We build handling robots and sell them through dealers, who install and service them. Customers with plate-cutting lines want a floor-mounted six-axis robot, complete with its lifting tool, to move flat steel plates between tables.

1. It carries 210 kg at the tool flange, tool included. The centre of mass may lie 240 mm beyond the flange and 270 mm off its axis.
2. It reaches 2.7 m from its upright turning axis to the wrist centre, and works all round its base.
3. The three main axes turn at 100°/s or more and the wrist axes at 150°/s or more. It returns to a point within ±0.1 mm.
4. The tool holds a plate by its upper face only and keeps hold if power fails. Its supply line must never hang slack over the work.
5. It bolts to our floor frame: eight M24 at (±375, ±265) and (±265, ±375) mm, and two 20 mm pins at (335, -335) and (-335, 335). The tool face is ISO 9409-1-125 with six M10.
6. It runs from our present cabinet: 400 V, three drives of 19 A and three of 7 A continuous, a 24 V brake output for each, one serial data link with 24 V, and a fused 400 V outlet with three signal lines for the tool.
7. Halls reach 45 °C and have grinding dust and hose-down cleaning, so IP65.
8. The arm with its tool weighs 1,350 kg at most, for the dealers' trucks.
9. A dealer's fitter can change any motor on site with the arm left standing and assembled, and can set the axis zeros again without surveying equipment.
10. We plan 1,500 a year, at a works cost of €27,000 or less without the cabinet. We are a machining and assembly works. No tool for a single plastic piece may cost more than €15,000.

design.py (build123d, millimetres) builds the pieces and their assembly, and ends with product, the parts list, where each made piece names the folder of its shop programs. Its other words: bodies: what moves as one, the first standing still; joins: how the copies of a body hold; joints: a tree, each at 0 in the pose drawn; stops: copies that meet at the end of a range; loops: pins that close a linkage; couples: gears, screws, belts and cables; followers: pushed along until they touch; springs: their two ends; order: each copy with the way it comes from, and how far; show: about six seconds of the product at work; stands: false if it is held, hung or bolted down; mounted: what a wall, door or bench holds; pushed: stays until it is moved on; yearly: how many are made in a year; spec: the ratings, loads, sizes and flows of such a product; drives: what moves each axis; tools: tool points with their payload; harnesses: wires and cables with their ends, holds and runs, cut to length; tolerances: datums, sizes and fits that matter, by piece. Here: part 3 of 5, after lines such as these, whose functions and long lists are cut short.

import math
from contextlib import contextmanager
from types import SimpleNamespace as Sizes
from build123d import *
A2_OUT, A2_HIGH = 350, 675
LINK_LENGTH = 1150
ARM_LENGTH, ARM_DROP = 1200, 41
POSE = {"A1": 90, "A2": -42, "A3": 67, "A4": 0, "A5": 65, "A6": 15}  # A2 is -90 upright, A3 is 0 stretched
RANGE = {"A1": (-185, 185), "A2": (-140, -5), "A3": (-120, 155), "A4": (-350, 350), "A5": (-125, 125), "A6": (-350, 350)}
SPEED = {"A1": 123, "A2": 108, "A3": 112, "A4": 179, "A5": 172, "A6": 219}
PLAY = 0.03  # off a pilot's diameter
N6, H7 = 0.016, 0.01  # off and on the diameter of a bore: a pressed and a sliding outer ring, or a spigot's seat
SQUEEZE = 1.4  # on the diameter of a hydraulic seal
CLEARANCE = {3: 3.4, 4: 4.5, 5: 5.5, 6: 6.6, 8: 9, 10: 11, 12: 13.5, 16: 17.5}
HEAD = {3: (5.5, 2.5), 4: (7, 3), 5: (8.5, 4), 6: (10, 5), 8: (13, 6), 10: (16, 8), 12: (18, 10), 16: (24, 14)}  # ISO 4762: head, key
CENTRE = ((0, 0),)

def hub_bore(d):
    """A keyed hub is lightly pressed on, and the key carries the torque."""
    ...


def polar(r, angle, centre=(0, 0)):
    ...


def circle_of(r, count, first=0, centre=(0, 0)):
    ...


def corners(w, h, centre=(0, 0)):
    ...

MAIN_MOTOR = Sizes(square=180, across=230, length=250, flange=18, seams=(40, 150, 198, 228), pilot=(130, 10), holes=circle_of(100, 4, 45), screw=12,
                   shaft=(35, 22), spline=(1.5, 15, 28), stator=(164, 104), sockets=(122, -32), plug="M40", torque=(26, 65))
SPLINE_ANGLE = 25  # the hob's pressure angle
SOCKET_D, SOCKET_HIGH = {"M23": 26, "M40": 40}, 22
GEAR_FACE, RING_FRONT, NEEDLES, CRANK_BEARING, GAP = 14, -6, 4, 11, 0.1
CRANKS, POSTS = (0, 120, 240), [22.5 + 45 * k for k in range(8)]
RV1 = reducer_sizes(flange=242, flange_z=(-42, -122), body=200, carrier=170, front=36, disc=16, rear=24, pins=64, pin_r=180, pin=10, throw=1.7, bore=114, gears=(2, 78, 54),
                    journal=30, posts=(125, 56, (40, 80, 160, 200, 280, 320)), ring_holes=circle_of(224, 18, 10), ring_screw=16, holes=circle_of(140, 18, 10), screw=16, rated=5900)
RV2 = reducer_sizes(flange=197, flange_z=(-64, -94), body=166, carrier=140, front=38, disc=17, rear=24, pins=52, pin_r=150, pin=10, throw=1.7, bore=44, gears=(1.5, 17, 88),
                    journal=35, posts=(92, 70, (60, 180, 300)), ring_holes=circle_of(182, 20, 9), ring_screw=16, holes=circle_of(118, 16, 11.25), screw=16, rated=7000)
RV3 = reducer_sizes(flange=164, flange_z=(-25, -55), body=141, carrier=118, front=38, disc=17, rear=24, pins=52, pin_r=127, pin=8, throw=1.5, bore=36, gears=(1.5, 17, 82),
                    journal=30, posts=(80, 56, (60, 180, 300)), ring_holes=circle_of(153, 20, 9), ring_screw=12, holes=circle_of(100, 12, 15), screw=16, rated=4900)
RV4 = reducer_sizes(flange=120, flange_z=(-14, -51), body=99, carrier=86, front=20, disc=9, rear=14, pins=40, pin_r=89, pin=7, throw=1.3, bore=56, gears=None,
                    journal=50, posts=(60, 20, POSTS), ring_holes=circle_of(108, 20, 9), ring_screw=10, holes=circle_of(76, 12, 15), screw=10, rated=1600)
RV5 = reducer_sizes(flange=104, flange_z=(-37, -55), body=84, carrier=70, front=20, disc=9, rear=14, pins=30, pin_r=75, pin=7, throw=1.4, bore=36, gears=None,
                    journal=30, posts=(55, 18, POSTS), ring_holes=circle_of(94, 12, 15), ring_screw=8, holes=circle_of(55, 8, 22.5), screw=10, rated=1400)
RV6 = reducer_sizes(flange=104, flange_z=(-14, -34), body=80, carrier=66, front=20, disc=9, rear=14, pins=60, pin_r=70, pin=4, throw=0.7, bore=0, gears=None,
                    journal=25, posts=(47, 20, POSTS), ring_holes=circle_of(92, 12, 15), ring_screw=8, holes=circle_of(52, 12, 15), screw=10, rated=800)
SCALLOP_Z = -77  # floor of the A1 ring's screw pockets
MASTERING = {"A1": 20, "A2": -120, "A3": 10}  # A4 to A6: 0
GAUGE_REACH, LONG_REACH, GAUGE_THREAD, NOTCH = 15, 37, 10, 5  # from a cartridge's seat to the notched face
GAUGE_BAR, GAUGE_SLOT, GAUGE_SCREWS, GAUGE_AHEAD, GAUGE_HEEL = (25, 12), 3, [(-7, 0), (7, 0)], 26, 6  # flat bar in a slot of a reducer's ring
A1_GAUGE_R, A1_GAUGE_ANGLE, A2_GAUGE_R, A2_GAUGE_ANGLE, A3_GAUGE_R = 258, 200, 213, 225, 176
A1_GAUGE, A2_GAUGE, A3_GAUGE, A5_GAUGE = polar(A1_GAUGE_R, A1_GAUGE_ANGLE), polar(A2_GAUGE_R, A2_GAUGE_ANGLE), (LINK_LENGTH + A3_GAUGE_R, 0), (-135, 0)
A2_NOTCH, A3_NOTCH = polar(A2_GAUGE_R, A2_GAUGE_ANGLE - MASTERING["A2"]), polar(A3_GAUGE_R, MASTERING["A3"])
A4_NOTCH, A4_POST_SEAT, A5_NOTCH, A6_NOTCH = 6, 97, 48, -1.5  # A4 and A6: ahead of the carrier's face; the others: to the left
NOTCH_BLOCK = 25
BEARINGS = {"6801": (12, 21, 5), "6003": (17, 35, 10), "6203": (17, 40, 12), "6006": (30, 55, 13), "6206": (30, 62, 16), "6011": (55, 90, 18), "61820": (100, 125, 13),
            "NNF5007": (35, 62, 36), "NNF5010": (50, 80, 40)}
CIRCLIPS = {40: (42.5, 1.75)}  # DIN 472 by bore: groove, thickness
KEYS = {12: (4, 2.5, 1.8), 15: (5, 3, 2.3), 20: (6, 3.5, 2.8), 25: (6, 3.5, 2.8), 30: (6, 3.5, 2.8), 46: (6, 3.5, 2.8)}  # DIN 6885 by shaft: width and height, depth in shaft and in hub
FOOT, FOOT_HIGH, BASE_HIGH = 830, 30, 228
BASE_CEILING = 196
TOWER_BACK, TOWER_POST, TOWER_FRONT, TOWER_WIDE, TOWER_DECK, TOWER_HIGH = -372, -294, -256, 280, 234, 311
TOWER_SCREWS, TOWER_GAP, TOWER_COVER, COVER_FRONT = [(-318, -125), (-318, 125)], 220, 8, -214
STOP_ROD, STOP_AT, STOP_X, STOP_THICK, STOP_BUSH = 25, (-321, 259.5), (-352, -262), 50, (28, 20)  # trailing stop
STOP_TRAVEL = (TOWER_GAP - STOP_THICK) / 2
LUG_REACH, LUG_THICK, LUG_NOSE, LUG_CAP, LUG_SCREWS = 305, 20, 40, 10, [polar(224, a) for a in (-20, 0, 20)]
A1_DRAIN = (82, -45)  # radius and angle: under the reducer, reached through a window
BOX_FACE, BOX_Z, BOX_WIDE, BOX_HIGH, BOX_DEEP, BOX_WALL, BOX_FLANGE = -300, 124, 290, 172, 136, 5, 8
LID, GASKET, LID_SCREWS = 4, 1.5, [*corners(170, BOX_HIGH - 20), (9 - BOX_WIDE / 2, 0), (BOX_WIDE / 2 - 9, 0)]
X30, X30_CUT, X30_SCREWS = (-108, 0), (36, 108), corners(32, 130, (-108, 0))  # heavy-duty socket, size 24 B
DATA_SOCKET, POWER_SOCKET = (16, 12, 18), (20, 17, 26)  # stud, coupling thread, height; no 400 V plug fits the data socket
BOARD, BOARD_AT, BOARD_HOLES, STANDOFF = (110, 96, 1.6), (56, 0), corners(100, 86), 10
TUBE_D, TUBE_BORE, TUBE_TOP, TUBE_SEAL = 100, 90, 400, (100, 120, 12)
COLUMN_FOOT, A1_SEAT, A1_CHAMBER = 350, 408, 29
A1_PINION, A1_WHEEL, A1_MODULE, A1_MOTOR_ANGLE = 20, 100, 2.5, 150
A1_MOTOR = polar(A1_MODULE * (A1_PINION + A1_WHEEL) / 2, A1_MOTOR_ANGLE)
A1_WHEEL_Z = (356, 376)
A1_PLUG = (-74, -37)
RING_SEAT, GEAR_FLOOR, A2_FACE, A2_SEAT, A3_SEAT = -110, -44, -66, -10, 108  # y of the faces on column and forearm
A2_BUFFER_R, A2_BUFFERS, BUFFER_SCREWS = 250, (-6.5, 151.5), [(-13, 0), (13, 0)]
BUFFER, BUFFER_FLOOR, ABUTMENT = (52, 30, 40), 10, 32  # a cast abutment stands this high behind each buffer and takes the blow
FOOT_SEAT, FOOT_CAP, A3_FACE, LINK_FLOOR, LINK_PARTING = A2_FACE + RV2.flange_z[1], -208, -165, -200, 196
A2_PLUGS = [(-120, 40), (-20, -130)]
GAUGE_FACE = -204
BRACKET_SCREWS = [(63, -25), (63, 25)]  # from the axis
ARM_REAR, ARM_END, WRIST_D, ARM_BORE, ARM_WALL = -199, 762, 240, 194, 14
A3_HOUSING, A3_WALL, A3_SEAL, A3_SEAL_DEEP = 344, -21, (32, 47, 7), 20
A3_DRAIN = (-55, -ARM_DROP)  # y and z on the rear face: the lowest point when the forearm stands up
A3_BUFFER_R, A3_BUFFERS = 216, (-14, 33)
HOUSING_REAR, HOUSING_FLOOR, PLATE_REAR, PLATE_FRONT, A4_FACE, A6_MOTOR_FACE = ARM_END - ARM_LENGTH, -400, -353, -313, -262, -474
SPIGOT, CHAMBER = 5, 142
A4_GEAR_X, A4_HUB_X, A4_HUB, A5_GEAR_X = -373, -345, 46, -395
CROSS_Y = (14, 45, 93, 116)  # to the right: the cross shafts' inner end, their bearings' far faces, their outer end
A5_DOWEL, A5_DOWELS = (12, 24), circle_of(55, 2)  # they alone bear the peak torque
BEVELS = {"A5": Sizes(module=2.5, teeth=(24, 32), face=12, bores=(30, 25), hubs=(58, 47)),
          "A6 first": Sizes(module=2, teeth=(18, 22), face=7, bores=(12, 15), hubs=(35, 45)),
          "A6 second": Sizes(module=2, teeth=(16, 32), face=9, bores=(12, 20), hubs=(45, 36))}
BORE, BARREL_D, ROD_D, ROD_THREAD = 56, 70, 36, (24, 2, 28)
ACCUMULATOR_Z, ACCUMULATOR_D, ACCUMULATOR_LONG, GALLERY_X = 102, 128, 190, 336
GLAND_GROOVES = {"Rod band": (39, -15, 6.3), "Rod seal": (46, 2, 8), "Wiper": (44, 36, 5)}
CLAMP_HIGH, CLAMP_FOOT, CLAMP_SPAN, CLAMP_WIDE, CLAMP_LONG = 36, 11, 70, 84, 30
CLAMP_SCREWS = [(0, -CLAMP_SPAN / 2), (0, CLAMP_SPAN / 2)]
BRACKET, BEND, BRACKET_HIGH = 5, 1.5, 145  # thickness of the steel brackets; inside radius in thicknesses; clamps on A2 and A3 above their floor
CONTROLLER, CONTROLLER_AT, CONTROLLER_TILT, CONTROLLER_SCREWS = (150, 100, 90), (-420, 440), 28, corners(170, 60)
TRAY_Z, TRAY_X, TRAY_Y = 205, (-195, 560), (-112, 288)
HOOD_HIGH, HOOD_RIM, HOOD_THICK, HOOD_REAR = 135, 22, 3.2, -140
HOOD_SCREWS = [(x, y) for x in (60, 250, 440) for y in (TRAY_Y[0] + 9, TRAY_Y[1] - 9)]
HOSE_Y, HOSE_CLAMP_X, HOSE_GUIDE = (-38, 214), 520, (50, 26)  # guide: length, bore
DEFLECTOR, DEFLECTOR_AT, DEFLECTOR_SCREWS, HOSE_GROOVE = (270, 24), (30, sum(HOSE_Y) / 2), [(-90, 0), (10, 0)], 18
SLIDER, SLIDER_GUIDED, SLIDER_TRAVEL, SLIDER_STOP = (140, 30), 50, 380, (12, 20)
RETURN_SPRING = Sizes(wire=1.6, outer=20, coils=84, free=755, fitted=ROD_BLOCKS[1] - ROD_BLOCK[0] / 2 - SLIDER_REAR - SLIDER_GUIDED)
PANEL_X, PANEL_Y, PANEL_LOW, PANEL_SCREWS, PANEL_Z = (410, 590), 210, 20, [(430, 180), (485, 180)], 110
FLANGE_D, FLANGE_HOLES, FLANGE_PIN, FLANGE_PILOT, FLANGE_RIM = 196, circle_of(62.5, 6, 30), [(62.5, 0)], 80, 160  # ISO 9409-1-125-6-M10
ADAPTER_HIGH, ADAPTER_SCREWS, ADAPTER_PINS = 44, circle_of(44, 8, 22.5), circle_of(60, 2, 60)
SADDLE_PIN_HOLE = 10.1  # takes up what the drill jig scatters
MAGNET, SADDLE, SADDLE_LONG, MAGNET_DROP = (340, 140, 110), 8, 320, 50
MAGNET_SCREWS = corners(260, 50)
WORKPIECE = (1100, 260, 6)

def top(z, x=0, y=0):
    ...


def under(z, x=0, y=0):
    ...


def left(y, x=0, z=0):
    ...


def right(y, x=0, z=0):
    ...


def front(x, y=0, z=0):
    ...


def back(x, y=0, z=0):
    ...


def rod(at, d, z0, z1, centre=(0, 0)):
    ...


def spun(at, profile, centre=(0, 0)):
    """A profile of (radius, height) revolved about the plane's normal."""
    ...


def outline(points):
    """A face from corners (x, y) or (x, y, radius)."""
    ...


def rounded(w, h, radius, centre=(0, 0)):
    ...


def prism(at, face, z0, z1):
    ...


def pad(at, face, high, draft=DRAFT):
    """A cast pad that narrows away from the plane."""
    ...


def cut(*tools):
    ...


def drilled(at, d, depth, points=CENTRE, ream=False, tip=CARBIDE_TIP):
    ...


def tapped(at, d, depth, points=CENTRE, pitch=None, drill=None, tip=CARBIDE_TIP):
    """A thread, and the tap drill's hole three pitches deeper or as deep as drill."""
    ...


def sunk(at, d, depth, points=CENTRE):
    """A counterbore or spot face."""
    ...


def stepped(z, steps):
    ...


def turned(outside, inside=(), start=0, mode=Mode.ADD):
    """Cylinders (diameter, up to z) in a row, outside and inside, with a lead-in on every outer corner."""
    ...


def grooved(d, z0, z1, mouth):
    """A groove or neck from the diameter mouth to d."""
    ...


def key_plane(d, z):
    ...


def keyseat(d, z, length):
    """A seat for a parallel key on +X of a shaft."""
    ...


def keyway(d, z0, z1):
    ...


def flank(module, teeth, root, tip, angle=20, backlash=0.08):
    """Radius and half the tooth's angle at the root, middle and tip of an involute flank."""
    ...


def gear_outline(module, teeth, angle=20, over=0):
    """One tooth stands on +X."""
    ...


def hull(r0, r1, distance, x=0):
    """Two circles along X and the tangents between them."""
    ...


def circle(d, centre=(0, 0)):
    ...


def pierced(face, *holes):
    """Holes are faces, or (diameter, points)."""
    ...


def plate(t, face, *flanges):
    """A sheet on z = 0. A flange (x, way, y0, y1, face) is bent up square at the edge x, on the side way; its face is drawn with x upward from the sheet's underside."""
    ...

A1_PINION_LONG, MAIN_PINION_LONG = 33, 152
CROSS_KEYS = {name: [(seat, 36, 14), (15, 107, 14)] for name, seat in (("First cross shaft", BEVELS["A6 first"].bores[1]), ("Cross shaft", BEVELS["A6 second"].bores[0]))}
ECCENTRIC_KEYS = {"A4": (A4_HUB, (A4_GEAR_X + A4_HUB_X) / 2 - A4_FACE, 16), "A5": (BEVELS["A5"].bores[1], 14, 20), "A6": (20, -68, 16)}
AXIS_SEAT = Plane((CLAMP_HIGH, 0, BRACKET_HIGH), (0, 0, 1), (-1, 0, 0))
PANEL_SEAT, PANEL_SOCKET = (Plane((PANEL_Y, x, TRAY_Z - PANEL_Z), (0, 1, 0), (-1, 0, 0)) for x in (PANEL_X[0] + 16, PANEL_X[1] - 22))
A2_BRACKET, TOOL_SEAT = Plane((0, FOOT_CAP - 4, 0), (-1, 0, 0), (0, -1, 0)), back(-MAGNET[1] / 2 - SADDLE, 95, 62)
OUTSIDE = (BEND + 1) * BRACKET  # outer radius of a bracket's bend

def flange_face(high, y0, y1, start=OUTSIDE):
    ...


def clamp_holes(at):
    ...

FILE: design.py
def make_deflector():
    d, thick = DEFLECTOR
    with BuildPart() as deflector:
        turned([(d, thick)])
        grooved(HOSE_Y[1] - HOSE_Y[0] - HOSE_GROOVE, (thick - HOSE_GROOVE) / 2, (thick + HOSE_GROOVE) / 2, d)
        drilled(top(thick), CLEARANCE[5], thick + 1, DEFLECTOR_SCREWS)
    return deflector.part


def make_slider_stop():
    return ring(6, *SLIDER_STOP)


def make_return_spring():
    s = RETURN_SPRING
    return ring(s.outer - 2 * s.wire, s.outer, s.fitted)


def hood_form(grow):
    """The inside of the hood, or its outside if grown by the wall; it runs on past the open front."""
    (y0, y1), rear = (TRAY_Y[0] + HOOD_RIM - grow, TRAY_Y[1] - HOOD_RIM + grow), HOOD_REAR + HOOD_RIM - grow
    with BuildPart() as form:
        add(pad(top(0), outline([(rear, y0, 130 + grow), (TRAY_X[1] + 80, y0, 50), (TRAY_X[1] + 80, y1, 50), (rear, y1, 130 + grow)]), HOOD_HIGH - HOOD_THICK + grow, 5))
        fillet(form.faces().sort_by(Axis.Z)[-1].edges(), 24 + grow)
    return form.part


def make_hood():
    with BuildPart() as hood:
        extrude(outline([(HOOD_REAR, TRAY_Y[0]), (TRAY_X[1] + 100, TRAY_Y[0]), (TRAY_X[1] + 100, TRAY_Y[1]), (HOOD_REAR, TRAY_Y[1])]), HOOD_THICK, (0, 0, 1))
        add(hood_form(HOOD_THICK))
        fillet(hood.faces().filter_by(Plane.XY).sort_by(Axis.Z)[1].inner_wires()[0].edges(), 2)
        cut(hood_form(0))
        split(bisect_by=front(TRAY_X[1]), keep=Keep.BOTTOM)
        drilled(top(HOOD_THICK), CLEARANCE[5], HOOD_THICK + 1, HOOD_SCREWS)
    return hood.part


def make_connector_plate():
    edge, (x0, x1) = PANEL_Y + BRACKET - OUTSIDE, PANEL_X
    holes = [(y, x) for x, y in (*PANEL_SCREWS, (HOSE_CLAMP_X, HOSE_Y[1] - CLAMP_SPAN / 2))]  # the last clears a screw of the hose clamp
    with BuildPart() as panel:
        plate(BRACKET, pierced(flange_face(PANEL_SCREWS[0][1] - 14, x0, x1, edge), (CLEARANCE[5], holes)), (edge, 1, x0, x1, flange_face(TRAY_Z - PANEL_LOW, x0, x1)))
        clamp_holes(PANEL_SEAT)
        tapped(PANEL_SOCKET, POWER_SOCKET[0], BRACKET + 3, pitch=1.5)
    return panel.part


def make_adapter():
    with BuildPart() as adapter:
        turned([(FLANGE_PILOT - PLAY, 0), (FLANGE_RIM, ADAPTER_HIGH)], [(40, ADAPTER_HIGH)], -6)
        sunk(top(ADAPTER_HIGH), 18, 13, FLANGE_HOLES)
        drilled(top(ADAPTER_HIGH - 13), CLEARANCE[10], ADAPTER_HIGH - 12, FLANGE_HOLES)
        drilled(top(ADAPTER_HIGH), 10 + PLAY, ADAPTER_HIGH + 1, FLANGE_PIN, ream=True)
        drilled(top(ADAPTER_HIGH), 10, ADAPTER_HIGH + 1, ADAPTER_PINS, ream=True)
        tapped(top(ADAPTER_HIGH), 10, 20, ADAPTER_SCREWS)
    return adapter.part


def make_saddle():
    r, half = (BEND + 1) * SADDLE, SADDLE_LONG / 2
    edge, middle = MAGNET[1] / 2 + SADDLE - r, MAGNET_DROP + MAGNET[2] / 2
    cheek = pierced(flange_face(MAGNET_DROP + MAGNET[2] - 8, -half, half, r), (CLEARANCE[10], [(middle + v, u) for u, v in MAGNET_SCREWS]))
    with BuildPart() as saddle:
        plate(SADDLE, outline(corners(2 * edge, SADDLE_LONG)), *[(way * edge, way, -half, half, cheek) for way in (-1, 1)])
        drilled(under(0), CLEARANCE[10], SADDLE + 1, ADAPTER_SCREWS)
        drilled(under(0), SADDLE_PIN_HOLE, SADDLE + 2, [(y, x) for x, y in ADAPTER_PINS], ream=True)
        clamp_holes(TOOL_SEAT)
    return saddle.part


# ================================================================ standard parts
def hexagon(across):
    return outline(circle_of(across / math.sqrt(3), 6))


def ring(bore, d, wide, z=0):
    with BuildPart() as part:
        add(spun(top(z), [(bore / 2, 0), (d / 2, 0), (d / 2, wide), (bore / 2, wide)]))
    return part.part


def socket_head(profile, key, depth):
    with BuildPart() as part:
        add(spun(Plane.XY, profile))
        cut(prism(top(profile[-1][1]), hexagon(key), -depth, 0))
    return part.part


def make_screw(d, length):
    head, key = HEAD[d]
    return socket_head([(0, -length), (d / 2 - 0.6, -length), (d / 2, 0.6 - length), (d / 2, 0), (head / 2, 0), (head / 2, 0.9 * d), (head / 2 - 0.1 * d, d), (0, d)], key, 0.55 * d)


def make_oil_plug():
    return socket_head([(0, -12), (8.2, -12), (9, -11.2), (9, 0), (11.5, 0), (11.5, 4), (0, 4)], 8, 7.5)


def make_nut():
    with BuildPart() as nut:
        extrude(pierced(hexagon(10), (6, CENTRE)), 5.2, (0, 0, 1))
    return nut.part


def make_standoff():
    with BuildPart() as standoff:
        extrude(hexagon(5.5), STANDOFF, (0, 0, 1))
        add(rod(Plane.XY, 3, -LID, 0))
        cut(rod(top(STANDOFF), 3, -7, 0))
    return standoff.part


def make_rod_seal():
    """Its lips open towards the oil."""
    inside, outside, wide = (ROD_D - SQUEEZE) / 2, GLAND_GROOVES["Rod seal"][0] / 2, 7.3
    with BuildPart() as seal:
        add(spun(Plane.XY, [(inside, 0), (inside + 1.8, 0), ((inside + outside) / 2, wide / 2), (outside - 1.8, 0), (outside, 0), (outside, wide), (ROD_D / 2, wide)]))
    return seal.part


def make_dowel(d, length):
    with BuildPart() as dowel:
        add(rod(Plane.XY, d, 0, length))
        chamfer(dowel.edges().filter_by(GeomType.CIRCLE), d / 10)
    return dowel.part


def make_key(wide, length):
    with BuildPart() as key:
        extrude(hull(wide / 2, wide / 2, length - wide, (wide - length) / 2), wide, (0, 0, 1))
    return key.part


def make_circlip(bore):
    groove, thick = CIRCLIPS[bore]
    with BuildPart() as clip:
        extrude(pierced(circle(groove), (bore - 4, [(0.8, 0)])), thick)
        add([rod(Plane.XY, 6, 0, thick, polar(bore / 2 - 3, a)) for a in (-24, 24)])
        cut(prism(Plane.XY, outline(corners(20, 9, (bore / 2, 0))), 0, thick), *[rod(Plane.XY, 2.5, 0, thick, polar(bore / 2 - 3, a)) for a in (-24, 24)])
    return clip.part


def make_o_ring(bore, cord):
    with BuildPart() as seal:
        Torus((bore + cord) / 2, cord / 2)
    return seal.part


def make_lip_seal(bore, d, wide):
    r, out = bore / 2, d / 2
    with BuildPart() as seal:
        add(spun(Plane.XY, [(r + 0.8, 0), (out, 0), (out, wide), (out - 1.4, wide), (out - 1.4, 1.8), (r + 2, 1.8), (r + 1.6, wide - 1), (r - 0.3, wide - 1), (r - 0.3, wide - 2)]))  # the lip presses on its shaft
    return seal.part

def raceway(bore, d, wide, play=0):
    """The outside of an inner ring, with the groove by which the rolling elements keep the two rings together"""
    r = (bore + 0.32 * (d - bore)) / 2 + play
    floor, a, b = r - 0.04 * (d - bore), 0.3 * wide + play, 0.7 * wide - play
    return [(r, a), (floor, a), (floor, b), (r, b)]


def make_inner_ring(bore, d, wide):
    groove = raceway(bore, d, wide)
    with BuildPart() as inner:
        add(spun(Plane.XY, [(bore / 2, 0), (groove[0][0], 0), *groove, (groove[0][0], wide), (bore / 2, wide)]))
    return inner.part


def make_outer_ring(bore, d, wide):
    balls = raceway(bore, d, wide, 0.04)[::-1]
    shield, race = balls[0][0], (d - 0.32 * (d - bore)) / 2
    with BuildPart() as outer:
        add(spun(Plane.XY, [(shield, 0.3), (race, 0.3), (race, 0), (d / 2, 0), (d / 2, wide), (race, wide), (race, wide - 0.3), (shield, wide - 0.3), *balls]))
    return outer.part


# ================================================================ servo motors
def motor_sockets(m, rear=False):
    """The feet of the power and the resolver socket."""
    z, x = m.sockets
    return [top(m.length, way * x) if rear else left(m.square / 2, way * x, z) for way in (-1, 1)]


def motor_rooms(m):
    """Bore, outside, length and start of each part inside the case."""
    d, (first, second, third, _) = m.shaft[0], m.seams
    return {"bearing": (d + GAP, d + 27, 14, -4), "stator": (m.stator[1], m.stator[0], second - first, first - 8), "brake": (d + 1, m.stator[0] - 20, third - second - 18, second + 16),
            "resolver": (d + 1, d + 30, 20, third + 6), "rear bearing": (d + GAP, d + 27, 14, second - 4)}


def make_motor_case(m, rear=False):
    def shape(less):
        return (outline(corners(m.square - less, m.square - less)) & circle(m.across - less)).face()
    with BuildPart() as case:
        extrude(shape(2), m.seams[-1], (0, 0, 1))
        add([prism(Plane.XY, shape(0), z0 + 0.6, z1 - 0.6) for z0, z1 in zip((-0.6, *m.seams), m.seams)])
        add(pad(top(m.seams[-1]), rounded(0.76 * m.square, 0.68 * m.square, 0.18 * m.square), m.length - m.seams[-1], 4))
        add(spun(Plane.XY, [(0, -m.pilot[1]), *stepped(-m.pilot[1], [(m.pilot[0] - PLAY, -6.5), (m.pilot[0] - 5, -2.5), (m.pilot[0] - PLAY, 0)]), (0, 0)]))
        add([spun(at, [(0, 0), *stepped(0, [(SOCKET_D[plug] + 6, 4), (SOCKET_D[plug], SOCKET_HIGH)]), (0, SOCKET_HIGH)]) for at, plug in zip(motor_sockets(m, rear), (m.plug, "M23"))])
        for p in corners(0.5 * m.square, 0.84 * m.square):  # heads of the tie screws
            add(prism(top(m.seams[-1] - 1, *p), pierced(circle(HEAD[6][0]), hexagon(HEAD[6][1])), 0, 6))
        scallop = hull(HEAD[m.screw][0] / 2 + 3, HEAD[m.screw][0] / 2 + 12, 20, math.hypot(*m.holes[0]))
        cut(*[Rot(0, 0, a) * prism(Plane.XY, scallop, m.flange, m.length) for a in (45, 135, 225, 315)])
        drilled(top(m.flange), CLEARANCE[m.screw], m.flange, m.holes)
        cut(rod(Plane.XY, m.shaft[0] + 1, -m.pilot[1], m.seams[-1]), *[rod(top(z), d, 0, long) for _, d, long, z in motor_rooms(m).values()])
    return case.part


def make_motor_part(m, name):
    return ring(*motor_rooms(m)[name][:3])


def make_motor_stator(m):
    bore, d, long, _ = motor_rooms(m)["stator"]
    with BuildPart() as stator:
        add(prism(Plane.XY, pierced(circle(d), (bore, CENTRE), ((d - bore) / 4, circle_of(0.3 * bore + 0.2 * d, 12))), 12, long - 12))
        add([ring(bore + 4, d - 12, 11, z) for z in (1, long - 12)])  # end windings
    return stator.part


def make_motor_rotor(m):
    (d, out), (module, teeth, long), (bore, _, stack, z) = m.shaft, m.spline, motor_rooms(m)["stator"]
    with BuildPart() as rotor:
        add(spun(Plane.XY, [(0, -out), *stepped(-out, [(d, z + 0.2), (d + 8, z + 12), (bore - 2, z + stack - 12), (d + 8, z + stack - 0.2), (d, m.seams[2] + 26)]), (0, m.seams[2] + 26)]))
        add(prism(Plane.XY, gear_outline(module, teeth, SPLINE_ANGLE), -out - long, -out))
        if m is MAIN_MOTOR:
            tapped(under(-out - long), 8, 22)
    return rotor.part


# ================================================================ cycloidal reducers
def crank_points(s):
    return [polar(s.crank_r, a) for a in CRANKS] if s.gears else CENTRE


def gauge_seat(s):
    """The slot in the ring of A1 for its notch block, and in those of A4 and A6 for the holder of a cartridge."""
    if s is RV1:
        angle, z = -A1_GAUGE_ANGLE - MASTERING["A1"], BASE_HIGH - TOWER_HIGH - TOWER_COVER + GAUGE_REACH + GAUGE_BAR[1] / 2
    else:
        angle, z = 0, (A4_NOTCH if s is RV4 else A6_NOTCH) - GAUGE_AHEAD
    return Plane((*polar(s.flange - GAUGE_SLOT, angle), z), (*polar(1, angle + 90), 0), (*polar(1, angle), 0))


def make_reducer_ring(s):
    (near, far), race, r = s.flange_z, s.pin_r + 4, s.body - PLAY / 2
    end = far - SPIGOT if s is RV1 else -s.length
    outside = [(r, RING_FRONT), (r, near), (s.flange - 1, near), (s.flange, near - 1), (s.flange, far + 1), (s.flange - 1, far), *([(r, far), (r, end)] if end < far else [])]
    inside = [*([(race + 7, end), (race + 7, -s.length)] if s is RV1 else []), (race, -s.length), (race, s.rear_z), (s.pin_r, s.rear_z), (s.pin_r, -s.front), (race, -s.front), (race, RING_FRONT)]
    with BuildPart() as part:
        add(spun(Plane.XY, outside + inside))
        add([rod(Plane.XY, s.pin, s.rear_z, -s.front, p) for p in circle_of(s.pin_r, s.pins)])
        cut(*[rod(Plane.XY, CLEARANCE[s.ring_screw], near, far, p) for p in s.ring_holes])
        if s is RV1:
            cut(*[Rot(0, 0, math.degrees(math.atan2(y, x))) * prism(Plane.XY, hull(15, 19, 20, math.hypot(x, y)), SCALLOP_Z, near) for x, y in s.ring_holes])
            tapped(top(near), 16, 28, LUG_SCREWS)
        if s in (RV1, RV4, RV6):
            cut(prism(gauge_seat(s), outline(corners(GAUGE_BAR[0] + PLAY, 22, (0, 4))), 0, GAUGE_SLOT + 1), *[rod(gauge_seat(s), 5, -12, 0, p) for p in GAUGE_SCREWS])
    return part.part


def make_reducer_carrier(s):
    (r, d, angles), wide, seat = s.posts, s.rear - 4, s.journal + 14
    with BuildPart() as part:
        add(spun(Plane.XY, [(0, -s.front), *stepped(-s.front, [(2 * s.carrier - 6, wide + GAP - s.front), (2 * s.carrier - PLAY, 0)]), (0, 0)]))
        add(spun(Plane.XY, [(0, -s.length), *stepped(-s.length, [(2 * s.carrier, s.rear_z - wide - GAP), (2 * s.carrier - 6, s.rear_z)]), (0, s.rear_z)]))
        add([rod(Plane.XY, d, s.rear_z, -s.front, polar(r, a)) for a in angles])
        if s is RV5:
            add(rod(Plane.XY, BEARINGS["6011"][1] - 4 - PLAY, 0, 2))
            cut(*[rod(Plane.XY, CLEARANCE[s.screw], -s.length, 0, p) for p in s.holes], *[rod(Plane.XY, A5_DOWEL[0] + H7, -A5_DOWEL[1] / 2 - 1, 0, p) for p in A5_DOWELS])
        else:
            cut(*[rod(Plane.XY, s.screw, -s.thread, 0, p) for p in s.holes])
        for p in crank_points(s):
            cut(rod(Plane.XY, seat, s.rear_z - CRANK_BEARING, CRANK_BEARING - s.front, p), rod(Plane.XY, s.journal + 6, -s.length, s.rear_z, p))
        if s.bore:
            cut(rod(Plane.XY, s.bore, -s.length, 2))
        if s is RV1:
            cut(Rot(0, 0, A1_DRAIN[1]) * prism(Plane.XY, hull(8, 8, A1_DRAIN[0]), -8, 0))  # oil way from the bore to the drain
    return part.part


def make_reducer_disc(s):
    def point(t):
        a, b = math.radians(t), math.radians(s.pins * t + 90)
        normal = Vector(s.pin_r * math.cos(a) - s.throw * s.pins * math.cos(b), s.pin_r * math.sin(a) - s.throw * s.pins * math.sin(b)).normalized()
        return Vector(s.pin_r * math.cos(a) - s.throw * math.cos(b), s.pin_r * math.sin(a) - s.throw * math.sin(b)) - normal * (s.pin / 2 + 0.15)
    lobes, (r, d, angles) = s.pins - 1, s.posts
    rim = Wire([Edge.make_spline([point((360 * (k + j / 12) + 90) / lobes) for j in range(13)]) for k in range(lobes)])
    holes = [(s.journal + 8 + 2 * NEEDLES + GAP, crank_points(s)), (d + 2 * s.throw + 0.4, [polar(r, a) for a in angles]), *([(s.bore + 4, CENTRE)] if s.gears else [])]
    with BuildPart() as disc:
        add(prism(Plane.XY, pierced(Face(rim), *holes), -s.disc / 2, s.disc / 2))
    return disc.part


def make_reducer_crank(s):
    with BuildPart() as crank:
        add(rod(Plane.XY, s.journal, -s.length - 3, CRANK_BEARING - s.front - GAP))
        add([rod(top(z), s.journal + 8, -s.disc, 0, (way * s.throw, 0)) for z, way in zip(s.disc_z, (1, -1))])
        if s.gears:
            add(prism(top(s.gear_z), gear_outline(s.gears[0], s.gears[2]), -GEAR_FACE, 0))
        elif s is RV4:
            add([rod(Plane.XY, s.journal, A4_HUB_X - A4_FACE, -s.length), rod(Plane.XY, A4_HUB, A4_GEAR_X - A4_FACE, -s.length)])
            cut(rod(Plane.XY, 36, A4_GEAR_X - A4_FACE, 0))
            keyseat(*ECCENTRIC_KEYS["A4"])
        elif s is RV5:
            add([rod(Plane.XY, s.journal, -s.front, 3), rod(Plane.XY, BEVELS["A5"].bores[1], 0, 25)])
            keyseat(*ECCENTRIC_KEYS["A5"])
        else:
            add(rod(Plane.XY, 20, -s.length - 24, -s.length))
            keyseat(*ECCENTRIC_KEYS["A6"])
    return crank.part


def roller_ring(bore, d, wide):
    """Two races with the rollers between them."""
    race, r = (d - bore) / 8, (bore + d) / 4
    with BuildPart() as bearing:
        add([ring(bore, bore + 2 * race, wide), ring(d - 2 * race, d, wide)])
        add([rod(Plane.XY, 2.3 * race, 1, wide - 1, p) for p in circle_of(r, min(24, int(r / race)))])
    return bearing.part


def make_main_bearing(s):
    return roller_ring(2 * s.carrier - 6 + GAP, 2 * s.pin_r + 8, s.rear - 4)


def make_crank_bearing(s):
    return roller_ring(s.journal + GAP, s.journal + 14, CRANK_BEARING)


def make_needle_cage(s):
    return ring(s.journal + 8, s.journal + 8 + 2 * NEEDLES, s.disc)


def make_reducer_seal(s):
    return make_lip_seal(2 * s.carrier, 2 * s.pin_r + 8, min(s.front - s.rear + 4 + RING_FRONT, 8))


# ================================================================ other bought units
def make_bevel(name, which):
    """Its apex is the origin, its hub points up."""
    s = BEVELS[name]
    teeth, bore, end = s.teeth[which], hub_bore(s.bores[which]), s.hubs[which]
    cone, reach = math.atan2(teeth, s.teeth[1 - which]), s.module * math.hypot(*s.teeth) / 2
    small, virtual = 1 - s.face / reach, teeth / math.cos(cone)

    def at(height, size=1):
        return (size * (reach * math.sin(cone) + height * math.cos(cone)), size * (reach * math.cos(cone) - height * math.sin(cone)))
    tip, root, hub, pitch = 0.9 * s.module, -1.6 * s.module, max(s.bores[which] / 2 + 5, 0.8 * s.bores[which]), s.module * virtual / 2
    side = flank(s.module, virtual, pitch - 1.25 * s.module, pitch + 1.1 * s.module, backlash=0.14)
    side = [(pitch - 1.3 * s.module, side[0][1]), *side]
    gap = [(r * math.cos(math.pi / virtual - math.radians(half)) - pitch, way * r * math.sin(math.pi / virtual - math.radians(half))) for way in (-1, 1) for r, half in side[::way]]
    space = Solid.make_loft([Wire.make_polygon([(at(h, size)[0], size * y, at(h, size)[1]) for h, y in gap]) for size in (small - 0.05, 1.05)], True)
    with BuildPart() as gear:
        add(spun(Plane.XY, [(bore / 2, at(root, small)[1]), at(root, small), at(tip, small), at(tip), at(root), (hub, at(root)[1]), (hub, end), (bore / 2, end)]))
        cut(*[Rot(0, 0, 360 * (k + 0.5) / teeth) * space for k in range(teeth)])
        keyway(s.bores[which], 0, end)
    return gear.part


def make_gauge_cartridge(reach):
    """Its spring holds the pin back, until the gauge that is screwed on in place of the cap pushes it out."""
    with BuildPart() as cartridge:
        add(spun(Plane.XY, [(0, 3.5 - reach), (2, 4.9 - reach), (2, -GAUGE_THREAD), *stepped(-GAUGE_THREAD, [(12, 0), (13, 9), (18, 21)]), (8, 22), (0, 22)]))
        extrude(hexagon(16), 6, (0, 0, 1))
    return cartridge.part


def make_block_buffer():
    with BuildPart() as buffer:
        extrude(rounded(*BUFFER[:2], 6), BUFFER[2], (0, 0, 1))
        sunk(top(BUFFER[2]), 20, BUFFER[2] - BUFFER_FLOOR, BUFFER_SCREWS)
        drilled(top(BUFFER_FLOOR), CLEARANCE[12], BUFFER_FLOOR, BUFFER_SCREWS)
    return buffer.part


def make_stud_buffer():
    with BuildPart() as buffer:
        add(spun(Plane.XY, [(0, -6), (3, -6), (3, 0), (10, 0), (10, 3), (7, 6), (0, 6)]))
    return buffer.part


def make_lug_buffer():
    half = LUG_NOSE / 2 + LUG_CAP
    with BuildPart() as cap:
        add(prism(Plane.XY, outline([(-48, -half), (0, -half, 12), (0, half, 12), (-48, half)]), -12, LUG_THICK + 12))
        fillet(cap.edges().filter_by(Axis.Z, reverse=True).filter_by(lambda e: e.center().X > -47), 6)
        cut(prism(Plane.XY, outline([(-48, -LUG_NOSE / 2), (-6, -LUG_NOSE / 2, 6), (-6, LUG_NOSE / 2, 6), (-48, LUG_NOSE / 2)]), 0, LUG_THICK))
    return cap.part


def make_accumulator():
    r, long = ACCUMULATOR_D / 2, ACCUMULATOR_LONG
    shell = [(0, -14), (11, -14), (11, 0), (20, 0), (20, 22), (r, 42, 56), (r, long - 32, 56), (17, long - 12), (17, long, 3), (0, long)]
    with BuildPart() as vessel:
        revolve(Plane.XZ * outline(shell), Axis.Z)
        extrude(hexagon(41), 16, (0, 0, 1))
        add(ring(2 * r - 4, 2 * r + 2, 5, long / 2 + 2))  # girth weld
    return vessel.part


def make_pressure_gauge():
    with BuildPart() as gauge:
        add(spun(Plane.XY, [(0, -10), *stepped(-10, [(12, 18), (63, 44)]), (29, 44), (29, 42), (0, 42)]))
        extrude(hexagon(17), 8, (0, 0, 1))
    return gauge.part


def make_test_coupling():
    with BuildPart() as coupling:
        add(spun(Plane.XY, [(0, -10), *stepped(-10, [(12, 0), (15, 14), (19, 32)]), (8, 34), (0, 34)]))
        extrude(hexagon(17), 8, (0, 0, 1))
    return coupling.part


def make_breather():
    with BuildPart() as breather:
        add(spun(Plane.XY, [(0, -5), *stepped(-5, [(6, 0), (8, 10), (16, 24)]), (6, 27), (0, 27)]))
        extrude(hexagon(9), 6, (0, 0, 1))
    return breather.part


def make_bonded_lip(bore, web, _, thick):
    with BuildPart() as lip:
        add(spun(Plane.XY, [(bore / 2, 0.3 * thick), ((2 * bore + web) / 6, -0.3), (web / 2, 0), (web / 2, thick), ((2 * bore + web) / 6, thick + 0.3), (bore / 2, 0.7 * thick)]))
    return lip.part


def make_conduit_clamp(bore):
    half, r = CLAMP_WIDE / 2, bore / 2 + 4
    shape = outline([(-half, 0), (half, 0), (half, CLAMP_FOOT), (r, CLAMP_FOOT), (r, CLAMP_HIGH + r, r - 4), (-r, CLAMP_HIGH + r, r - 4), (-r, CLAMP_FOOT), (-half, CLAMP_FOOT)])
    with BuildPart() as clamp:
        add(prism(front(0), pierced(shape, (bore, [(0, CLAMP_HIGH)])), -CLAMP_LONG / 2, CLAMP_LONG / 2))
        drilled(top(CLAMP_FOOT), CLEARANCE[5], CLAMP_FOOT, CLAMP_SCREWS)
    return clamp.part


def make_grommet(hole, bore):
    with BuildPart() as grommet:
        add(spun(Plane.XY, [(bore / 2, -3), *stepped(-3, [(hole + 8, 0), (hole, BOX_FLANGE), (hole + 8, BOX_FLANGE + 3)]), (bore / 2, BOX_FLANGE + 3)]))
    return grommet.part


def make_hose_guide():
    half, d = HOSE_GUIDE[0] / 2, HOSE_GUIDE[1]
    with BuildPart() as guide:
        add(prism(front(0), outline([(-d, 0), (d, 0), (d, CLAMP_HIGH + d, d - 2), (-d, CLAMP_HIGH + d, d - 2)]), -half, half))
        extrude(pierced(rounded(CLAMP_LONG, CLAMP_WIDE, 4), (CLEARANCE[5], CLAMP_SCREWS)), CLAMP_FOOT, (0, 0, 1))
        cut(spun(front(0, 0, CLAMP_HIGH), [(0, -half), (d - 4, -half), (d / 2 + 3, 8 - half), (d / 2, 20 - half), (d / 2, half - 20), (d / 2 + 3, half - 8), (d - 4, half), (0, half)]))
    return guide.part


def make_motor_socket():
    with BuildPart() as socket:
        extrude(pierced(rounded(44, X30_CUT[1] + 32, 4), (CLEARANCE[4], [(x - X30[0], y - X30[1]) for x, y in X30_SCREWS])), 5, (0, 0, 1))
        extrude(rounded(43, X30_CUT[1] + 12, 5), 29, (0, 0, 1))
        cut(prism(top(12), rounded(35, X30_CUT[1] + 4, 3), 0, 17))
        add(prism(Plane.XY, rounded(X30_CUT[0] - 2, X30_CUT[1] - 4, 2), -LID - 6, 22))
        add([rod(front(0, y, 20), 7, way * 20, way * 28) for y in (-30, 30) for way in (-1, 1)])  # studs of the locking levers
    return socket.part


def make_round_socket(stud, d, high):
    with BuildPart() as socket:
        add(spun(Plane.XY, [(0, -LID - 6), *stepped(-LID - 6, [(stud, 0), (d, high)]), (d / 2 - 1.5, high), (d / 2 - 1.5, high - 3), (0, high - 3)]))
        extrude(hexagon(stud + 4), 6, (0, 0, 1))
    return socket.part


def controller_sockets():
    return [Plane((u, -CONTROLLER[1] / 2, CONTROLLER[2] - 28), (1, 0, 0), (0, -1, 0)) for u in (12, 48)]


def make_magnet_controller():
    long, wide, high = CONTROLLER
    with BuildPart() as box:
        extrude(rounded(long, wide, 10), high, (0, 0, 1))
        fillet(box.faces().sort_by(Axis.Z)[-1].edges(), 4)
        cut(prism(top(high - 14), pierced(rounded(long + 2, wide + 2, 10), rounded(long - 2, wide - 2, 9)), 0, 1))
        extrude(pierced(rounded(long + 36, wide - 20, 6), (CLEARANCE[5], CONTROLLER_SCREWS)), 4, (0, 0, 1))
        add([rod(at, 20, 0, 14) for at in controller_sockets()])
    return box.part


def magnet_threads():
    return [side(way * MAGNET[1] / 2, u, MAGNET[2] / 2 + v) for side, way in ((front, 1), (back, -1)) for u, v in MAGNET_SCREWS]


MAGNET_SOCKET = Plane((0, MAGNET[0] / 2 + 20, 20), (1, 0, 0), (0, 0, -1))


def make_magnet():
    long, wide, high = MAGNET
    with BuildPart() as magnet:
        extrude(rounded(wide, long, 6), high, (0, 0, 1))
        cut(*[prism(top(high), pierced(rounded(58, 74, 6, (x, y)), rounded(50, 66, 2, (x, y))), -1, 0) for x in (-32, 32) for y in (-120, -40, 40, 120)])  # potting round the poles
        add([prism(MAGNET_SOCKET, rounded(44, 42, 4), -40, 0), rod(MAGNET_SOCKET, 20, 0, 14)])
        cut(*[rod(at, 10, -20, 0) for at in magnet_threads()])
    return magnet.part


def make_steel_plate():
    with BuildPart() as work:
        Box(WORKPIECE[1], WORKPIECE[0], WORKPIECE[2], align=(Align.CENTER, Align.CENTER, Align.MIN))
    return work.part


# ================================================================ where each copy stands, in the order of assembly
PIECES, PLACES, BODIES, JOINS, JOINTS, COUPLES, DRIVES, SPRINGS, STEPS, SOCKETS, HOLDS, EARTHS = {}, {}, {"base": []}, [], [], [], [], [], [[]], {}, {}, {}
FLIP = Rot(180, 0, 0)
COLUMN = Rot(0, 0, 180)
BASE = COLUMN * Rot(0, 0, POSE["A1"])
LINK = COLUMN * Pos(A2_OUT, 0, A2_HIGH) * Rot(0, POSE["A2"], 0)
ARM = LINK * Pos(LINK_LENGTH, 0, 0) * Rot(0, POSE["A3"], 0)
WRIST = ARM * Pos(ARM_LENGTH, 0, -ARM_DROP)
NECK = WRIST * Rot(-POSE["A4"], 0, 0)
HAND = NECK * Rot(0, POSE["A5"], 0)
FLANGE = HAND * Rot(-POSE["A6"], 0, 0)


def on(frame, plane):
    return frame * plane.location


def up(z):
    return Pos(0, 0, z)


def point(place, x=0, y=0, z=0):
    return [round(v, 3) for v in (place * Pos(x, y, z)).position]


def way(place, x=0, y=0, z=1):
    return [round(v, 6) for v in (place * Pos(x, y, z)).position - place.position]


def copy(name, body, place, **joins):
    PLACES.setdefault(name, []).append(place)
    label = f"{name}-{len(PLACES[name])}"
    BODIES.setdefault(body, []).append(label)
    JOINS.extend([label, other, kind] for kind, other in joins.items())
    return label


def put(copies, place=None, travel=0, **how):
    """One step: the copies come from the place's +Z, or from -Z if the travel is negative."""
    STEPS[-1].append({"put": copies, **({"from": way(place, z=math.copysign(1, travel)), "travel": abs(travel)} if travel else how)})
    return copies[0]


def fit(name, body, place, travel=0, points=CENTRE, **joins):
    return put([copy(name, body, place * Pos(*p), **joins) for p in points], place, travel)


def stretch(name, body, place):
    return put([copy(name, body, place)], in_place="opened")


@contextmanager
def bench(name, place, travel):
    """What is built aside first and then goes in as one."""
    STEPS.append([])
    yield
    group = STEPS.pop()
    STEPS[-1].append({"group": name, "steps": group})
    put(["@" + name], place, travel)


def screws(d, length, body, place, points=CENTRE):
    return fit(f"Screw M{d}x{length}", body, place, length + 2, points)


def bearing(name, place, travel, inner, outer):
    """inner and outer: the body of each ring and the copy that it is pressed to; None if it slides in, or a screw clamps it."""
    return put([copy(f"Bearing {name} {side}", body, place, **({"press": seat} if seat else {})) for side, (body, seat) in (("inner", inner), ("outer", outer))], place, travel)


def key(shaft, body, place, d, z, length):
    fit(f"Key {KEYS[d][0]}x{length}", body, on(place, key_plane(d, z)), 10, press=shaft)


def clamp(name, size, body, place):
    HOLDS[name] = {"by": fit(f"{size} conduit clamp", body, place, 20), "at": point(place, z=CLAMP_HIGH), "along": way(place, 1, 0, 0)}
    screws(5, 16, body, place * up(CLAMP_FOOT), CLAMP_SCREWS)


def bracket(name, size, body, place):
    with bench(name + " bracket", place, 170):
        fit("Axis bracket", body, place)
        clamp(name, size, body, on(place, AXIS_SEAT))
    EARTHS[name] = screws(8, 16, body, place * up(BRACKET), BRACKET_SCREWS)


def gauge(body, seat):
    fit_at = seat * Pos(0, -GAUGE_HEEL, GAUGE_BAR[1] / 2) * Rot(-90, 0, 0)
    put([copy("Gauge holder", body, fit_at)], seat, 20)
    screws(5, 20, body, seat * up(GAUGE_BAR[1]), GAUGE_SCREWS)
    fit("Gauge cartridge", body, seat * Pos(0, GAUGE_AHEAD, GAUGE_BAR[1]), 20)


def hinge(name, parent, body, place, **more):
    JOINTS.append({"name": name, "type": "hinge", "on": parent, "moves": body, "at": point(place), "axis": way(place), **more})


def geared(body, parent, place, drive, ratio, between, **more):
    hinge(body, parent, body, place)
    COUPLES.append({"follows": body, "drive": drive, "ratio": ratio, "between": between, **more})


def meshed(mate, mate_teeth, place, teeth):
    """The place turned about its axis until its gear's teeth lie in the gaps of its mate."""
    seen = [(a.inverse() * b * up(1)).position for a, b in ((mate, place), (place, mate))]
    angles = [math.degrees(math.atan2(p.Y, p.X)) for p in seen]
    first, second = (Vector(way(a, *polar(1, angle + 90), 0)) for a, angle in zip((mate, place), angles))
    return place * Rot(0, 0, angles[1] - (180 + round(first.dot(second)) * angles[0] * mate_teeth) / teeth)


def reducer(axis, s, place, turn, carrier_body, ring_body):
    """place is the carrier's, and the ring stands turned against it. Gives the copies and the first crank's place."""
    joint, angle = next(j for j in JOINTS if j["name"] == axis), s.pins * turn + 90
    along = Pos() if Vector(way(place)).dot(Vector(joint["axis"])) > 0 else FLIP
    ring_turns = joint["moves"] == ring_body
    carrier, pin_ring = copy(f"{axis} carrier", carrier_body, place), copy(f"{axis} pin ring", ring_body, place * Rot(0, 0, turn))
    parts = [carrier, pin_ring, copy(f"{axis} main seal", ring_body, place * up(RING_FRONT) * FLIP)]
    parts += [copy(f"{axis} main bearing", ring_body, place * up(z)) for z in (-s.front, s.rear_z - s.rear + 4)]
    cranks = [place * Pos(*p) * Rot(0, 0, angle) for p in crank_points(s)]
    for k, crank in enumerate(cranks, 1):
        body = f"{axis} crank {k}"
        parts.append(copy(f"{axis} crank", body, crank))
        parts += [copy(f"{axis} crank bearing", carrier_body, crank * up(z)) for z in (-s.front, s.rear_z - CRANK_BEARING)]
        parts += [copy(f"{axis} needle cage", body, crank * Pos(side * s.throw, 0, z - s.disc)) for z, side in zip(s.disc_z, (1, -1))]
        geared(body, joint["on"], crank * along, f"{axis} disc 1", -1 if ring_turns else 1 / s.pins - 1, [parts[-2], f"{axis} cycloid disc-1"], unit=True)
    for k, (z, side, face) in enumerate(zip(s.disc_z, (1, -1), (Pos(), FLIP)), 1):
        parts.append(copy(f"{axis} cycloid disc", f"{axis} disc {k}", place * Pos(*polar(side * s.throw, angle), z - s.disc / 2) * face))
        geared(f"{axis} disc {k}", f"{axis} crank 1", cranks[0] * Pos(side * s.throw, 0, z - s.disc / 2) * along, axis, -s.pins if ring_turns else s.pins, [parts[-1], pin_ring if ring_turns else carrier], unit=True)
    return parts, cranks[0]


def motor(axis, m, body, place, shaft, ratio, s):
    """The motor and its O-ring; shaft: the place of what it drives, on its axis with Z away from it."""
    kind, rotor = "Main motor" if m is MAIN_MOTOR else "Wrist motor", shaft * up((shaft.inverse() * place).position.Z) * FLIP
    parts = [copy("A6 motor case" if axis == "A6" else f"{kind} case", body, place), copy(f"{kind} rotor", f"{axis} rotor", rotor)]
    put(parts + [copy(f"{kind} {name.split()[-1]}", body, place * up(room[3])) for name, room in motor_rooms(m).items()])
    stretch(f"O-ring {m.pilot[0] - 5}", body, place * up(-4.5))
    DRIVES.append({"joint": axis, "by": parts, "rated": min(s.rated, round(0.9 * ratio * m.torque[0], -1)), "peak": min(2.5 * s.rated, round(0.9 * ratio * m.torque[1], -2)), "speed": SPEED[axis], "brake": True,
                   **({"with": f"A{int(axis[1]) - 1}"} if axis in ("A5", "A6") else {})})
    SOCKETS[axis] = parts[0], [on(place, at) * up(SOCKET_HIGH) for at in motor_sockets(m, axis == "A6")]


def main_motor(axis, body, place, mate, mate_teeth, ratio, s, travel):
    name, teeth, length, screw = ("A1 pinion", A1_PINION, A1_PINION_LONG, 20) if axis == "A1" else ("Main pinion", s.gears[1], MAIN_PINION_LONG, 140)
    shaft = meshed(mate, mate_teeth, place * FLIP * up(MAIN_MOTOR.shaft[1]), teeth)
    with bench(f"{axis} motor", place, travel):
        motor(axis, MAIN_MOTOR, body, place, shaft, ratio, s)
        pinion = fit(name, f"{axis} rotor", shaft, 40)
        screws(8, screw, f"{axis} rotor", shaft * up(length))
    screws(MAIN_MOTOR.screw, 35, body, place * up(MAIN_MOTOR.flange), MAIN_MOTOR.holes)
    return pinion, shaft


def lay_axes():
    chain = ["base", "column", "link", "arm", "wrist", "swing", "flange"]
    axes = [on(COLUMN, under(290)), on(LINK, left(-120)), on(ARM, left(-110)), on(WRIST, back(-290)), on(HAND, left(80)), on(HAND, back(160))]
    for name, parent, body, place in zip(POSE, chain, chain[1:], axes):
        hinge(name, parent, body, place, range=[end - POSE[name] for end in RANGE[name]])


def build_a1():
    fit("Base frame", "base", BASE)
    face, (_, sun, wheel), wide = on(BASE, under(BASE_HIGH)), RV1.gears, BEARINGS["61820"][2]
    parts, crank = reducer("A1", RV1, face, POSE["A1"], "base", "column")
    ring_at, centre = face * Rot(0, 0, POSE["A1"]), meshed(crank, wheel, BASE * up(BASE_HIGH - RV1.gear_z), sun)
    with bench("column", BASE, 140):
        column = fit("Column", "column", COLUMN)
        fit("Tube seal", "column", COLUMN * up(COLUMN_FOOT + A1_CHAMBER + TUBE_SEAL[2]) * FLIP, 60, press=column)
        with bench("cable tube", BASE, -80):
            fit("Cable tube", "base", BASE * up(BASE_CEILING), press="Base frame-1")
            gear = fit("Centre gear", "centre gear", centre, 90)
            for place, travel in ((centre, -150), (BASE * up(A1_WHEEL_Z[1] - wide), 50)):
                bearing("61820", place, travel, ("base", None), ("centre gear", gear))
        put(parts, face, 170)
        screws(16, 65, "column", ring_at * up(SCALLOP_Z), RV1.ring_holes)
        fit("Tube spacer", "base", BASE * up(BASE_HIGH), -140)
        lug_at = ring_at * up(RV1.flange_z[0])
        lug = fit("Stop lug", "column", lug_at, 50)
        screws(16, 45, "column", lug_at * up(LUG_THICK), LUG_SCREWS)
        put([copy("Lug buffer", "column", lug_at * Pos(LUG_REACH, 0), glue=lug)], on(COLUMN, front(0)), 60)
    screws(16, 55, "base", on(BASE, under(BASE_CEILING)), RV1.holes)
    fit("Notch block", "column", on(ring_at, gauge_seat(RV1)), 20)
    screws(5, 35, "column", on(ring_at, gauge_seat(RV1)) * up(NOTCH_BLOCK), GAUGE_SCREWS)
    fit("Oil plug", "column", COLUMN * up(A1_SEAT), 20, [A1_PLUG])
    fit("Oil plug", "base", on(BASE, under(BASE_CEILING)), 20, [polar(*A1_DRAIN)])
    turns = RV1.pins * wheel / sun  # of the centre gear against the base; against the column it makes one more
    pinion, shaft = main_motor("A1", "column", COLUMN * Pos(*A1_MOTOR, A1_SEAT) * Rot(0, 0, A1_MOTOR_ANGLE - 90), centre, A1_WHEEL, (turns + 1) * A1_WHEEL / A1_PINION, RV1, 500)
    geared("centre gear", "base", centre * FLIP, "A1 crank 1", -wheel / sun, [gear, "A1 crank-1"])
    geared("A1 rotor", "column", shaft, "centre gear", -(turns + 1) / turns * A1_WHEEL / A1_PINION, [pinion, gear])
    # the lug carries the trailing stop along to either post, which lets the column turn 186 degrees each way
    guide = on(BASE, right(0, *STOP_AT))
    with bench("trailing stop", BASE, 90):
        block = fit("Trailing stop", "trailing stop", on(BASE, front(STOP_X[0], 0, STOP_AT[1])))
        for side in (guide, guide * FLIP):
            fit("Stop bush", "trailing stop", side * up(STOP_THICK / 2 - STOP_BUSH[1] - 1), 30, press=block)
    fit("Stop rod", "base", guide * up(-TOWER_WIDE / 2), -TOWER_WIDE - 10, press="Base frame-1")
    JOINTS.append({"name": "trailing stop", "type": "slide", "on": "base", "moves": "trailing stop", "at": point(guide), "axis": way(guide), "range": [-STOP_TRAVEL, STOP_TRAVEL]})
    fit("Tower cover", "base", BASE * up(TOWER_HIGH), 20)
    screws(10, 25, "base", BASE * up(TOWER_HIGH + TOWER_COVER), TOWER_SCREWS)
    fit("Gauge cartridge", "base", BASE * up(TOWER_HIGH + TOWER_COVER), 20, [A1_GAUGE])


def buffers(body, seat, r, angles):
    for a in angles:
        place = seat * Rot(0, 0, a) * Pos(r, 0)
        fit("Block buffer", body, place, 50)
        screws(12, 25, body, place * up(BUFFER_FLOOR), BUFFER_SCREWS)


def build_a2():
    a2, (_, sun, wheel) = (A2_OUT, A2_HIGH), RV2.gears
    face = on(COLUMN, left(A2_FACE, *a2))
    parts, crank = reducer("A2", RV2, face, POSE["A2"], "column", "link")
    buffers("column", on(COLUMN, right(RING_SEAT, *a2)), A2_BUFFER_R, A2_BUFFERS)
    fit("Long notch post", "column", on(COLUMN, right(RING_SEAT, *a2)), 20, [A2_NOTCH], press="Column-1")
    with bench("link arm", face, -200):
        fit("Link arm", "link", LINK)
        put(parts, face, 60)
        screws(16, 55, "link", on(LINK, left(A2_FACE + RV2.flange_z[0])), RV2.ring_holes)
        fit("Oil plug", "link", on(LINK, right(FOOT_CAP + 2)), 20, A2_PLUGS)
        fit("Oil plug", "link", on(LINK, right(LINK_FLOOR, LINK_LENGTH)), 20)
        fit("Long gauge cartridge", "link", on(LINK, right(GAUGE_FACE)), 40, [A2_GAUGE, A3_GAUGE])
    screws(16, 60, "column", on(COLUMN, left(A2_SEAT - 17, *a2)), RV2.holes)
    pinion, shaft = main_motor("A2", "column", on(COLUMN, left(A2_SEAT, *a2)) * Rot(0, 0, 90), crank, wheel, RV2.ratio, RV2, 420)
    geared("A2 rotor", "column", shaft * FLIP, "A2 crank 1", -wheel / sun, [pinion, "A2 crank-1"])


def build_a3():
    face, (_, sun, wheel) = on(LINK, right(A3_FACE, LINK_LENGTH)), RV3.gears
    parts, crank = reducer("A3", RV3, face, -POSE["A3"], "link", "arm")
    with bench("forearm", face, -100):
        arm = fit("Forearm", "arm", ARM)
        fit("A3 pinion seal", "arm", on(ARM, right(GEAR_FLOOR + A3_SEAL_DEEP)), 100, press=arm)
        put(parts, face, 80)
        screws(12, 55, "arm", on(ARM, right(A3_FACE - RV3.flange_z[0])), RV3.ring_holes)
        buffers("arm", on(ARM, right(RING_SEAT)), A3_BUFFER_R, A3_BUFFERS)
        fit("Long notch post", "arm", on(ARM, right(RING_SEAT)), 20, [A3_NOTCH], press=arm)
        fit("Oil plug", "arm", on(ARM, back(ARM_REAR, *A3_DRAIN)), 20)
    screws(16, 55, "link", on(LINK, right(LINK_FLOOR, LINK_LENGTH)), RV3.holes)
    pinion, shaft = main_motor("A3", "arm", on(ARM, left(A3_SEAT)) * Rot(0, 0, 90), crank, wheel, RV3.ratio, RV3, 200)
    geared("A3 rotor", "arm", shaft * FLIP, "A3 crank 1", -RV3.ratio / RV3.pins, [pinion, "A3 crank-1"])


def cross_shaft(name, body, place, bevel=None):
    wide = BEARINGS["6203"][2]
    with bench(body, place, 100):
        shaft = fit(name, body, place)
        for z, travel in ((CROSS_Y[1], -50), (CROSS_Y[2] - wide, 40)):
            bearing("6203", place * up(z), travel, (body, shaft), ("swing", None))
        for sizes in CROSS_KEYS[name]:
            key(shaft, body, place, *sizes)
        if bevel:
            fit(bevel, body, place, -40, press=shaft)
    fit("Circlip", "swing", place * up(CROSS_Y[2]), 30)
    return shaft
